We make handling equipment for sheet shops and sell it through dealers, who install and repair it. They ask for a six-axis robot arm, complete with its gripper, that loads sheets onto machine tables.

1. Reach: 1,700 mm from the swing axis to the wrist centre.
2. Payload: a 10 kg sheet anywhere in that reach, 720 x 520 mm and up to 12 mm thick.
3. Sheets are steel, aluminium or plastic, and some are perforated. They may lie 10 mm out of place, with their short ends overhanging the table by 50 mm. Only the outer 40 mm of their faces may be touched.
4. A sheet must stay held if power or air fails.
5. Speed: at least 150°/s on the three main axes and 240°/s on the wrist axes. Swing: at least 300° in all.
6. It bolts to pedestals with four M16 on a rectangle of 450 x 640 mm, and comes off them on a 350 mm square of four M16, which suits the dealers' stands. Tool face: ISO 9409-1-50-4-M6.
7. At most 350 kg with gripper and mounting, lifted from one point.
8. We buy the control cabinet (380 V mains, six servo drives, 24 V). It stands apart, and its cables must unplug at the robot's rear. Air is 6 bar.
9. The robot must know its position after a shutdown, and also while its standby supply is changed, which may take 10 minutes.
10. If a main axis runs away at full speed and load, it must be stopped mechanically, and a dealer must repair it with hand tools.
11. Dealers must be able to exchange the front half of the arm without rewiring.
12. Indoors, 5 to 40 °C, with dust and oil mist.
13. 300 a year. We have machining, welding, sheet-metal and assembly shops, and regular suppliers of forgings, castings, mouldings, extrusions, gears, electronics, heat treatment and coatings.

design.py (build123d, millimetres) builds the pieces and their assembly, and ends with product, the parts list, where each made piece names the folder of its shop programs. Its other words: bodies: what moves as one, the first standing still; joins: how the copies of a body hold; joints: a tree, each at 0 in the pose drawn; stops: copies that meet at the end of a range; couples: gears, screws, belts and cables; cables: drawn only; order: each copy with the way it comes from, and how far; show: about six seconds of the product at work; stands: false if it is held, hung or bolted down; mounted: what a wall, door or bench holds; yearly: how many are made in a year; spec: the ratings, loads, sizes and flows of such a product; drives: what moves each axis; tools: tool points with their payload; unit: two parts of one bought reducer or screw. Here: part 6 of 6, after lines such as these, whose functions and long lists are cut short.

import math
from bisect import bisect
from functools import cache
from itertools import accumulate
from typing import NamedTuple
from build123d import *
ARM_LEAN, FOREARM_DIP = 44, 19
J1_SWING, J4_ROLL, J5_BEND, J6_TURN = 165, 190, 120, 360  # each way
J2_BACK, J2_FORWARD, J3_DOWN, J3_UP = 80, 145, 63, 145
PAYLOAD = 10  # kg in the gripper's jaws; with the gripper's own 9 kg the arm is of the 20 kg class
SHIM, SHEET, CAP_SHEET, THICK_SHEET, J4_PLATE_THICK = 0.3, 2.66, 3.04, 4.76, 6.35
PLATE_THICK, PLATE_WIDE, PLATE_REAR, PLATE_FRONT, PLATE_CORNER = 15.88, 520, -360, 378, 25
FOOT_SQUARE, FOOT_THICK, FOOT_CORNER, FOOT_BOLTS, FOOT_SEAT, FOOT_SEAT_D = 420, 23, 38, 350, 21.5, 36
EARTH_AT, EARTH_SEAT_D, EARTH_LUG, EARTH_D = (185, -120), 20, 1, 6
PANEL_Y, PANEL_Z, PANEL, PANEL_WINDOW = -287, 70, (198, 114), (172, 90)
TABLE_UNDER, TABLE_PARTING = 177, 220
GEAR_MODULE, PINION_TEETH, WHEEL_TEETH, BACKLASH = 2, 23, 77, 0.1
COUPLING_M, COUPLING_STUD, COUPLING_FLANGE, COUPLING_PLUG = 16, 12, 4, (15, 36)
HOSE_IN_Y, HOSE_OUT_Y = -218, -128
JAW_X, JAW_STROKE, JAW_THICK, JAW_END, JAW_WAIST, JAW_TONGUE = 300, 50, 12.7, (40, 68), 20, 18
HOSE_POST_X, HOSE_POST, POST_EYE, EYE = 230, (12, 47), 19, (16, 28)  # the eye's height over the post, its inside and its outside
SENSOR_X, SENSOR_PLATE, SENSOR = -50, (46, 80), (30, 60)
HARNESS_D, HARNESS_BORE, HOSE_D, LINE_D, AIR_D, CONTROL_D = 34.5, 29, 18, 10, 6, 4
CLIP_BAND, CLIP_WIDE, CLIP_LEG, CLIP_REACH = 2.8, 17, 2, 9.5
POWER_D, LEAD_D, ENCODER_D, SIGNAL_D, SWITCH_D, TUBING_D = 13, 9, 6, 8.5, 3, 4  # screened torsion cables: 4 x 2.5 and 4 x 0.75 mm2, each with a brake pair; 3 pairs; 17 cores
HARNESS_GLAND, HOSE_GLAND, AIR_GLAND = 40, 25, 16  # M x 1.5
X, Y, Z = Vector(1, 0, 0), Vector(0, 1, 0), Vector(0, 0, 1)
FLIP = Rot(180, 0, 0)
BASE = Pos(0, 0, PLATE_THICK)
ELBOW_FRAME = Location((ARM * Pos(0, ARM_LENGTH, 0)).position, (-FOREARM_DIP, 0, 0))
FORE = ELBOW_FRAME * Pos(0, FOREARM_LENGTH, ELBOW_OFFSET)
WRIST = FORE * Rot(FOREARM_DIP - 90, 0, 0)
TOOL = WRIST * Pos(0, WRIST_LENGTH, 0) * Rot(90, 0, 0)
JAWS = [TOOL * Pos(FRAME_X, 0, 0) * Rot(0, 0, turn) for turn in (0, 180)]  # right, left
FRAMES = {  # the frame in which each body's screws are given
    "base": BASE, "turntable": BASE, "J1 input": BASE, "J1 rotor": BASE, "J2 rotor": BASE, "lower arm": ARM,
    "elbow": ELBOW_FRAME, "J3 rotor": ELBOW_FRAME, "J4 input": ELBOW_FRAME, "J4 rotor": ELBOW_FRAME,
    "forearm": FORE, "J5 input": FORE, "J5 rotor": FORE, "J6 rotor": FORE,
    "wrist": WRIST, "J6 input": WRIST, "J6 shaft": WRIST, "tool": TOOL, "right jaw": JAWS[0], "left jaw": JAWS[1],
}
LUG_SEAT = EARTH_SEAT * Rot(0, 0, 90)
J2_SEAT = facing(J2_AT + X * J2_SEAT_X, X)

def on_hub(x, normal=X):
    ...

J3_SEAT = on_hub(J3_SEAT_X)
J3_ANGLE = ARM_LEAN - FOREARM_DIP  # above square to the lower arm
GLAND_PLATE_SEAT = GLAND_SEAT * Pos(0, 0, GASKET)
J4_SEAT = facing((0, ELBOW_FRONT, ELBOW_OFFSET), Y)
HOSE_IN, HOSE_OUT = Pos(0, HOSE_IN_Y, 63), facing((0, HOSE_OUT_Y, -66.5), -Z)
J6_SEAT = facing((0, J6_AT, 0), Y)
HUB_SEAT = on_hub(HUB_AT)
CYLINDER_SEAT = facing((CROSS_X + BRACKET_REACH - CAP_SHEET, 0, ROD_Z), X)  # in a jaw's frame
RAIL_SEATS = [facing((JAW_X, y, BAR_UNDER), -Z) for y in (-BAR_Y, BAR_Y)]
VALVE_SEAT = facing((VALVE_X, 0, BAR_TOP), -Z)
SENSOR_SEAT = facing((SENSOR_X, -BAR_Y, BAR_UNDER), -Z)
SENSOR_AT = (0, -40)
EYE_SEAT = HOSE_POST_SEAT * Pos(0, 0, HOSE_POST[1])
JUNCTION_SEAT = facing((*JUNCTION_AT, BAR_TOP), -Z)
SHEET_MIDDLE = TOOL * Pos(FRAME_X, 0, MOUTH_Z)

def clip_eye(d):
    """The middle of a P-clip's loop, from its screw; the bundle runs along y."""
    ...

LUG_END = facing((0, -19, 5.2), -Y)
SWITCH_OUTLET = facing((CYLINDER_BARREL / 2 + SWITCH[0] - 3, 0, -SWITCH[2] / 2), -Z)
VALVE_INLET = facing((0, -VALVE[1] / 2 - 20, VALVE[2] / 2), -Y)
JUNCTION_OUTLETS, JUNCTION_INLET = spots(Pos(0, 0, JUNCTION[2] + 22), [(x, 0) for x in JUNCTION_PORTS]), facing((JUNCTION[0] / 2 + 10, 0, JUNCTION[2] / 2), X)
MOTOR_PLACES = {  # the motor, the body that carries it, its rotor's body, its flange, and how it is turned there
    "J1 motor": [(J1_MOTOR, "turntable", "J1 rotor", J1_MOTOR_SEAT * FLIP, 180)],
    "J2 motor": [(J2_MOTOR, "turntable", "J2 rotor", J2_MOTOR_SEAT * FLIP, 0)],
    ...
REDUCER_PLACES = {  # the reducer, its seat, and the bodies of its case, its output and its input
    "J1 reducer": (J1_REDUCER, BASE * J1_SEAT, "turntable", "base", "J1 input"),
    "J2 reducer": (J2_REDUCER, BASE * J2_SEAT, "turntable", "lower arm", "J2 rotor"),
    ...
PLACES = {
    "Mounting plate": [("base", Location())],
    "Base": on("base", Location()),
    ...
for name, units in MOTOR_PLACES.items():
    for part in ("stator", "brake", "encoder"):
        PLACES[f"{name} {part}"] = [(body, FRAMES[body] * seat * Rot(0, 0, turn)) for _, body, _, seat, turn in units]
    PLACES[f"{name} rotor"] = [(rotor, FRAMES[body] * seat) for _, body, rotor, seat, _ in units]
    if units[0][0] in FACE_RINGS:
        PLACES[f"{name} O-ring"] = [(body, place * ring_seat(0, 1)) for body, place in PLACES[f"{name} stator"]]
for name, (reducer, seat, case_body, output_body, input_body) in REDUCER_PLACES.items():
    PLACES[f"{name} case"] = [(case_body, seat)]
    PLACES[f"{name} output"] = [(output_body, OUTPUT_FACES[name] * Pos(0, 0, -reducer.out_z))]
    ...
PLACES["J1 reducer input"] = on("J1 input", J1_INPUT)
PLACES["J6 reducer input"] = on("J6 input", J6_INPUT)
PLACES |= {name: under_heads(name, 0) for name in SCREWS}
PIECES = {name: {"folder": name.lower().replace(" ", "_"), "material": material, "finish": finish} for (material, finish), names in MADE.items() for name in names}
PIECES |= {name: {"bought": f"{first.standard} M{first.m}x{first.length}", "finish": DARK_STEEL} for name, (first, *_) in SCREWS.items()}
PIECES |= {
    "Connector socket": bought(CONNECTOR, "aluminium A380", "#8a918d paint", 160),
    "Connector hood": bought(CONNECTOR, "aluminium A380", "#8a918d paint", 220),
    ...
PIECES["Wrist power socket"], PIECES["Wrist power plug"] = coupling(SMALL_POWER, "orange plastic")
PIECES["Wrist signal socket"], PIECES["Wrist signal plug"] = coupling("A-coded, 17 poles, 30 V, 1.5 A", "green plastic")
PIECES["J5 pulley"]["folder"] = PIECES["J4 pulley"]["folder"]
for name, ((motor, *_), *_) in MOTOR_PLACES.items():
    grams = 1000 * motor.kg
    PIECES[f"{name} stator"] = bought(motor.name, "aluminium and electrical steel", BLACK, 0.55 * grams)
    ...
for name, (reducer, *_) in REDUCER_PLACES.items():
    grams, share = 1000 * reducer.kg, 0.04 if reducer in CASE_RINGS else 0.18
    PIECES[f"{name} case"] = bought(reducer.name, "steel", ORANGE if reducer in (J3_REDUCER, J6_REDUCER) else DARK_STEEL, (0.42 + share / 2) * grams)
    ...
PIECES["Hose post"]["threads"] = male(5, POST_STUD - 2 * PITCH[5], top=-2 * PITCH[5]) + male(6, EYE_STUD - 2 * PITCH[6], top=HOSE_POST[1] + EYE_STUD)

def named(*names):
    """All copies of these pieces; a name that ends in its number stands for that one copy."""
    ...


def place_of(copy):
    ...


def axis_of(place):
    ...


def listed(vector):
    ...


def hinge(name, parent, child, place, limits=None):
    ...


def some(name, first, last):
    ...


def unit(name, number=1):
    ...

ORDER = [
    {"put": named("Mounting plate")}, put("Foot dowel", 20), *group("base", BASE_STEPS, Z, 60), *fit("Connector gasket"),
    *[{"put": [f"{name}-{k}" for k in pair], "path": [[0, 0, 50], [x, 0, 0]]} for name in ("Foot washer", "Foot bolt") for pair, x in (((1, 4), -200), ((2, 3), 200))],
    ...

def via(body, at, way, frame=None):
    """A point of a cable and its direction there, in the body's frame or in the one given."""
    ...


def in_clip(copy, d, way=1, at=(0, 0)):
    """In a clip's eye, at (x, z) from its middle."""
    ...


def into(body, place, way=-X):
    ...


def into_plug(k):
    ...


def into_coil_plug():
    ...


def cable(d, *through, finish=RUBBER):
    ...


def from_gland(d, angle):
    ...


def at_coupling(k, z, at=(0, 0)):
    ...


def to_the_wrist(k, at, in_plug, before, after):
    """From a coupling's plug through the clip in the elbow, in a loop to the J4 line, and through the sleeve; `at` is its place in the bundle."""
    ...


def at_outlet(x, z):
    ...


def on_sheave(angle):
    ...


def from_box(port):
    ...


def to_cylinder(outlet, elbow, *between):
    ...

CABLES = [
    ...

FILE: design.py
    cable(
        HARNESS_D, via("turntable", (0, CLIP_WIDE, 0), -Y, place_of("Harness clip-1") * clip_eye(HARNESS_D)), in_clip("Harness clip-1", HARNESS_D, -1),
        via("turntable", (218, -128, 330), (1, 0.2, -0.2)), via("turntable", (305, -61, 306), (0.5, 1, -0.2)), via("turntable", (285, 132, 313), (-0.5, 1, 0.6)), via("lower arm", (273, 81, -53), (0, 1, 0.2)),
        *[in_clip(f"Harness clip-{k}", HARNESS_D) for k in (2, 3)], via("lower arm", (276, 649, 30), (0.1, 1, 0.3)), via("elbow", (241, 60, 145), (-0.9, 1, 0.6)),
        via("elbow", (0, 0, SHEET + HARNESS_GLAND + 5), -Z, ELBOW_FRAME * GLAND_PLATE_SEAT), via("elbow", (0, 0, SHEET + 7), -Z, ELBOW_FRAME * GLAND_PLATE_SEAT),
    ),
    cable(LEAD_D, from_gland(LEAD_D, 215), via("elbow", (-6, 70, 121), (-1, -0.5, -0.4)), via("elbow", (-72, 1, 55), (-1, -0.6, -0.1)), via("elbow", (-131, -7, 59), (-1, -0.1, -0.2)), into_plug(4)),
    cable(ENCODER_D, from_gland(ENCODER_D, 156), via("elbow", (-9, 76, 117), (-0.8, -0.7, -1)), via("elbow", (-70, 20, 57), (-1, -0.3, 0)), via("elbow", (-134, 13, 58), (-1, 0, -0.4)), into_plug(5)),
    cable(LEAD_D, from_gland(LEAD_D, 277), via("elbow", (12, 135, 141), (-1, 0.7, 0.3)), into_plug(6)),
    cable(ENCODER_D, from_gland(ENCODER_D, 336), via("elbow", (25, 145, 162), (-0.9, 1, 0.5)), into_plug(7)),
    cable(SIGNAL_D, from_gland(SIGNAL_D, 0), via("elbow", (28, 125, 192), (-0.6, 0.6, 1)), via("elbow", (32, 185, 225), (0.6, 1, -0.2)), at_coupling(0, -COUPLING_STUD)),
    cable(LEAD_D, from_gland(LEAD_D, 35), via("elbow", (30, 139, 195), (-0.6, 1, 1)), via("elbow", (43, 192, 230), (0.3, 1, 0)), at_coupling(1, -COUPLING_STUD)),
    cable(LEAD_D, from_gland(LEAD_D, 97), via("elbow", (33, 135, 207), (-0.1, 0.8, 1)), via("elbow", (58, 223, 224), (-0.1, 1, -0.1)), at_coupling(2, -COUPLING_STUD)),
    cable(
        LEAD_D,
        *to_the_wrist(1, (0.6, 4.7), (0, 0), [via("elbow", (31, 270, 82), (-1, 0.6, -0.3)), via("elbow", (-27, 267, 94), (-1, -0.8, 0.7))], [via("elbow", (-17, 94, 128), (1, -0.2, 0.1)), via("elbow", (46, 168, 139), (-0.3, 1, 0.1))]),
        via("forearm", (-55, -253, 46), (0.2, 1, 0.4)), via("forearm", (-28, -197, 44), (0.7, 1, -0.1)), via("forearm", (39, -159, 44), (1, 0.2, -0.8)), into_plug(8),
    ),
    cable(LEAD_D, *to_the_wrist(2, (0.2, -4.7), (0, 0), [via("elbow", (16, 269, 87), (-1, 0.1, -0.1))], [via("elbow", (-18, 103, 76), (1, -0.4, 0.2)), via("elbow", (50, 157, 97), (0.1, 1, 0.2))]), into_plug(10)),
    cable(
        ENCODER_D, *to_the_wrist(0, (6.2, -0.2), (3.1, -1.5), [via("elbow", (-31, 269, 102), (-1, -0.3, 0.1))], [via("elbow", (-29, 92, 88), (1, -0.5, 0.1)), via("elbow", (32, 160, 122), (0.1, 1, 0.2))]),
        via("forearm", (-15, -266, 51), (0.7, 1, 0.2)), via("forearm", (-4, -214, 47), (0.7, 1, -0.2)), into_plug(9),
    ),
    cable(
        ENCODER_D, *to_the_wrist(0, (-6.1, 1.3), (-3.1, -1.5), [via("elbow", (3, 246, 93), (-1, 0.2, 0.2))], [via("elbow", (-34, 83, 105), (1, -0.4, 0.5)), via("elbow", (7, 181, 143), (-0.2, 1, 0.1))]),
        via("forearm", (-50, -293, 6), (0.3, 1, 1)), into_plug(11),
    ),
    cable(
        CONTROL_D, *to_the_wrist(0, (-6.2, -3.7), (0, 2.8), [via("elbow", (26, 248, 81), (-1, 0.4, -0.1))], [via("elbow", (-20, 91, 95), (1, -0.5, 0.8)), via("elbow", (6, 164, 155), (-0.6, 1, -0.3))]),
        via("forearm", (-52, -274, -3), (0.2, 1, 0)), via("forearm", (-25, -183, -34), (0.4, 1, -0.1)), at_outlet(-3, -9),
    ),
    cable(
        HOSE_D, via("base", (-30, -800, 0), (0, 1, 0.2)), via("base", (-30, -454, 332), (0, 1, 0.9)), in_clip("Hose clip-1", HOSE_D, -1),
        via("turntable", (60, -51, 375), (1, 0.2, 0)), via("turntable", (206, -5, 338), (1, 0.7, -0.2)), via("turntable", (309, 125, 336), (0.3, 1, 0.5)), via("lower arm", (297, 58, -30), (-0.2, 1, 0.2)),
        *[in_clip(f"Hose clip-{k}", HOSE_D, -1) for k in (2, 3)], via("lower arm", (251, 574, 28), (0.2, 1, 0.3)), via("lower arm", (269, 653, 63), (0, 1, 0.3)), via("elbow", (212, -7, 132), (-0.9, 1, 1)),
        in_clip("Hose clip-4", HOSE_D), via("elbow", (139, 460, 377), (0.1, 1, 0.6)), via("elbow", (21, 708, 354), (-0.7, -0.2, -1)),
        via("forearm", (0, 0, HOSE_GLAND + 4), -Z, FORE * HOSE_IN), via("forearm", (0, 0, -9), -Z, FORE * HOSE_IN),
    ),
    cable(AIR_D, via("forearm", (0, 0, -9), -Z, FORE * HOSE_IN), via("forearm", (0, HOSE_IN_Y, -13), -Z), via("forearm", (28, -207, -56), (0.7, 1, -0.3)), via("forearm", (15, -138, -34), (-1, 0.9, -0.5)), at_outlet(2, -9)),
    cable(
        LINE_D, at_outlet(0, -9), at_outlet(0, AIR_GLAND + 3), via("tool", (69, -222, 47), (1, -0.4, 0.2)), via("tool", (0, 0, POST_EYE), (1, 0.3, 0), TOOL * EYE_SEAT), via("tool", (271, -165, 48), (1, 0.9, -0.2)),
        *map(on_sheave, range(90, 271, 30)), via("tool", (242, -132, -4), (-1, -1, 0.1)), in_clip("Line clip-2", LINE_D, -1), via("tool", (91, -121, -3), (-0.6, 1, -0.2)), in_clip("Line clip-1", LINE_D, -1),
    ),
    cable(AIR_D, in_clip("Line clip-1", LINE_D, -1, (2, 0)), via("tool", (54, 25, -36), (-0.9, 1, -0.3)), via("tool", (-87, 66, -23), (-1, -0.2, 0.2)), into("tool", TOOL * VALVE_SEAT * VALVE_INLET, -Z)),
    cable(CONTROL_D, in_clip("Line clip-1", LINE_D, -1, (-3, 0)), into("tool", TOOL * JUNCTION_SEAT * JUNCTION_INLET, -Z)),
    to_cylinder(3, 2, via("tool", (-107, -47, -21), (0.9, -1, -0.8))),
    to_cylinder(1, 1, via("tool", (-57, -51, -37), (1, 0.3, -0.3)), via("tool", (69, -6, -79), (1, 0.3, -0.3))),
    to_cylinder(2, 4, via("tool", (-96, -55, -45), (0.6, 0.4, -1))),
    to_cylinder(0, 3, via("tool", (-147, -53, -29), (-0.7, -0.4, -1)), via("tool", (-179, -28, -70), (-0.7, 1, -0.6))),
    cable(CONTROL_D, from_box(0), via("tool", (-66, 55, -69), (-1, -0.1, 0.8)), into_coil_plug()),
    cable(CONTROL_D, from_box(2), via("tool", (-13, -40, -53), (-0.2, -1, 0.7)), via("tool", (-24, -104, 14), (-0.4, -1, 0.8)), via("tool", (*SENSOR_AT, -SENSOR[1] / 2 - 12), Z, TOOL * SENSOR_SEAT)),
    cable(SWITCH_D, from_box(3), via("tool", (-12, 28, -95), (-0.2, -1, 0.2)), into("tool", place_of("Jaw switch-1") * SWITCH_OUTLET, -Z)),
    cable(SWITCH_D, from_box(1), via("tool", (-100, 23, -67), (-1, -0.2, 0.2)), into("tool", place_of("Jaw switch-2") * SWITCH_OUTLET, -Z)),
    cable(
        EARTH_D, into("base", BASE * LUG_SEAT * LUG_END, Z), via("base", (FOOT_SQUARE / 2 + 38, -175, 14), -Y), via("base", (165, PLATE_REAR + 20, 6), (-0.6, -1, 0)),
        via("base", (60, PANEL_Y - 330, -12), -Y), finish="green plastic",
    ),
]
J5_STRAIGHT = 90 - FOREARM_DIP
# The wrist is sized for the gripper with its load and lines: 55 N m on J4 and J5 with the tool's axis level, and 1.0 kg m2 about J6 (1.6 with the sheet).
# A brake stop puts at most 102 N m on J4 and J5 and 54 on J6, under their reducers' repeated peaks.
AXES = {  # rated and peak torque, N m; speed, degrees a second
    "J1": (620, 1850, 195), "J2": (920, 2700, 174), "J3": (400, 1000, 200), "J4": (63, 137, 392), "J5": (63, 137, 272), "J6": (25, 56, 480),
}
AXIS_MOTORS = {"J1": ("J1 motor", 1), "J2": ("J2 motor", 1), "J3": ("J3 motor", 1), "J4": ("J4 motor", 1), "J5": ("Wrist motor", 1), "J6": ("Wrist motor", 2)}

product = {
    "name": "Six-axis industrial robot arm with sheet gripper",
    "yearly": 300,
    "pieces": PIECES,
    "bodies": {body: [f"{name}-{k + 1}" for name, places in PLACES.items() for k, (at, _) in enumerate(places) if at == body] for body in FRAMES},
    "joins": [
        *[[copy, "Connector plate-1", "press"] for copy in named("Board standoff")],
        *[[copy, host, "press"] for copy, host in zip(named("Dowel"), ("J4 housing-1", "J4 housing-1", "Adapter plate-1"))],
        *[[copy, f"{name} output-1", "press"] for copy, name in zip(named(*some("Dowel", 4, 6), "Wrist dowel"), REDUCER_PLACES)],
        *[[copy, "Mounting plate-1", "press"] for copy in named("Foot dowel")],
        ["Block dowel-1", "Stop block-1", "press"], ["Buffer-1", "J1 stop pin-1", "press"],
        *[[copy, pin, "press"] for copy, pin in zip(named("Keeper pin"), named("J1 stop pin", "J2 stop pin", "Stop pin"))],
        *[[copy, host, "press"] for copy, host in zip(named("Keeper pin"), ("Base-1", "Lower arm-1", "Elbow housing-1", "Elbow housing-1"))],
        *[[switch, cylinder, "clamp"] for switch, cylinder in zip(named("Jaw switch"), named("Cylinder"))],
        *[[cap, f"Long bar-{k // 2 + 1}", "press"] for k, cap in enumerate(named("End cap"))],
        *[[pad, finger, "glue"] for pad, finger in zip(named("Finger pad"), named("Finger"))],
        *[[copy, host, "press"] for copy, host in zip(named("Thin bearing outer ring"), ("J4 housing-1", "Forearm-1"))],
        *[[copy, host, "glue"] for copy, host in zip(named("Thin bearing inner ring"), ("J4 spindle-1", "Wrist hub-1"))],
        *[[copy, "Bevel shaft-1", "press"] for copy in named("Shaft bearing inner ring")],
        *[[copy, host, "press"] for copy, host in zip(named("Spring pin"), ("Bevel shaft-1", "J6 input shaft-1"))],
        ["Tube seal-1", "Turntable-1", "press"], ["Spindle seal-1", "J4 housing-1", "press"], ["Circlip-1", "Bevel shaft-1", "snap"], ["Bore circlip-1", "Wrist hub-1", "snap"],
    ],
    "joints": [
        hinge("J1", "base", "turntable", BASE * Pos(0, 0, TABLE_UNDER), [-J1_SWING, J1_SWING]),
        hinge("J2", "turntable", "lower arm", BASE * J2_SEAT * FLIP, [-J2_BACK - ARM_LEAN, J2_FORWARD - ARM_LEAN]),
        hinge("J3", "lower arm", "elbow", ELBOW_FRAME * J3_SEAT, [-J3_DOWN - J3_ANGLE, J3_UP - J3_ANGLE]),
        hinge("J4", "elbow", "forearm", ELBOW_FRAME * J4_SEAT, [-J4_ROLL, J4_ROLL]),
        hinge("J5", "forearm", "wrist", FORE * on_hub(0), [J5_STRAIGHT - J5_BEND, J5_STRAIGHT + J5_BEND]),
        hinge("J6", "wrist", "tool", WRIST * J6_SEAT, [-J6_TURN, J6_TURN]),
        *[hinge(rotor, body, rotor, FRAMES[body] * seat) for units in MOTOR_PLACES.values() for _, body, rotor, seat, _ in units],
        *[hinge(driven, body, driven, seat) for reducer, seat, body, _, driven in REDUCER_PLACES.values() if reducer.bore],
        hinge("J6 shaft", "wrist", "J6 shaft", WRIST * HUB_SEAT),
        *[{"name": body, "type": "slide", "on": "tool", "moves": body, "at": listed((frame * RAIL_SEATS[0]).position), "axis": listed(axis_of(frame * CYLINDER_SEAT)), "range": [-JAW_STROKE / 2, JAW_STROKE / 2]} for body, frame in zip(("right jaw", "left jaw"), JAWS)],
    ],
    "stops": [{"joint": body, "at": end * JAW_STROKE / 2, "between": [f"Piston rod-{k}", f"Cylinder-{k}"]} for k, body in ((1, "right jaw"), (2, "left jaw")) for end in (-1, 1)],
    "couples": [
        *[{"follows": driven, "drive": name[:2], "ratio": -reducer.ratio, "between": [f"{name} input-1", f"{name} output-1"], "unit": True} for name, (reducer, *_, driven) in REDUCER_PLACES.items()],
        {"follows": "J1 rotor", "drive": "J1 input", "ratio": -WHEEL_TEETH / PINION_TEETH, "between": ["Pinion-1", "Centre gear-1"]},
        {"follows": "J4 rotor", "drive": "J4 input", "between": ["Motor pulley-1", "J4 pulley-1"], "belt": "J4 belt-1"},
        {"follows": "J5 rotor", "drive": "J5 input", "between": ["Motor pulley-2", "J5 pulley-1"], "belt": "J5 belt-1"},
        {"follows": "J6 shaft", "drive": "J6 input", "ratio": -1, "between": ["Mitre gear-1", "Mitre gear-2"]},
        # A bend of J5 also turns this shaft against the forearm, and the J6 motor follows it one to one; that share is left out of the ratio
        {"follows": "J6 rotor", "drive": "J6 shaft", "between": ["Motor pulley-3", "Shaft pulley-1"], "belt": "J6 belt-1"},
    ],
    "drives": [
        *[{"joint": joint, "by": unit(*AXIS_MOTORS[joint])[:2], "rated": rated, "peak": peak, "speed": speed, "brake": True, **({"with": "J5"} if joint == "J6" else {})} for joint, (rated, peak, speed) in AXES.items()],
        *[{"joint": body, "by": [f"Cylinder-{k}", f"Piston rod-{k}"], "rated": 158, "peak": 188, "speed": 200} for k, body in ((1, "right jaw"), (2, "left jaw"))],
    ],
    "tools": [{"on": "Adapter plate-1", "at": listed(SHEET_MIDDLE.position), "payload_kg": PAYLOAD}],  # the middle of the sheet in the fingers' mouths
    "cables": CABLES,
    "order": ORDER,
    "show": [
        {"move": {"right jaw": 25, "left jaw": 25}, "seconds": 0.3},
        {"move": {"J2": 7, "J3": 1, "J5": 6}, "seconds": 0.6},
        {"move": {"right jaw": -25, "left jaw": -25}, "seconds": 0.3},
        {"move": {"J2": -30, "J3": -12, "J5": -18}, "seconds": 0.9},
        {"move": {"J1": 110, "J2": 4, "J3": -14, "J5": 18, "J6": -60}, "seconds": 2.3},
        {"move": {"right jaw": 25, "left jaw": 25}, "seconds": 0.3},
        {"move": {"J1": 60, "J2": -30, "J3": -12, "J4": 35, "J5": 10, "J6": -20}, "seconds": 0.9},
        {"move": {"J1": 0, "J2": 0, "J3": 0, "J4": 0, "J5": 0, "J6": 0, "right jaw": 0, "left jaw": 0}, "seconds": 0.9},
    ],
    "stands": False,
    "mounted": ["Mounting plate-1"],
    "spec": {
        "grams": 293000,
        "mates": [["Tool flange-1", "PCD 50"], ["Base-1", "holes 350"], ["Turntable-1", "M16"]],
    },
}
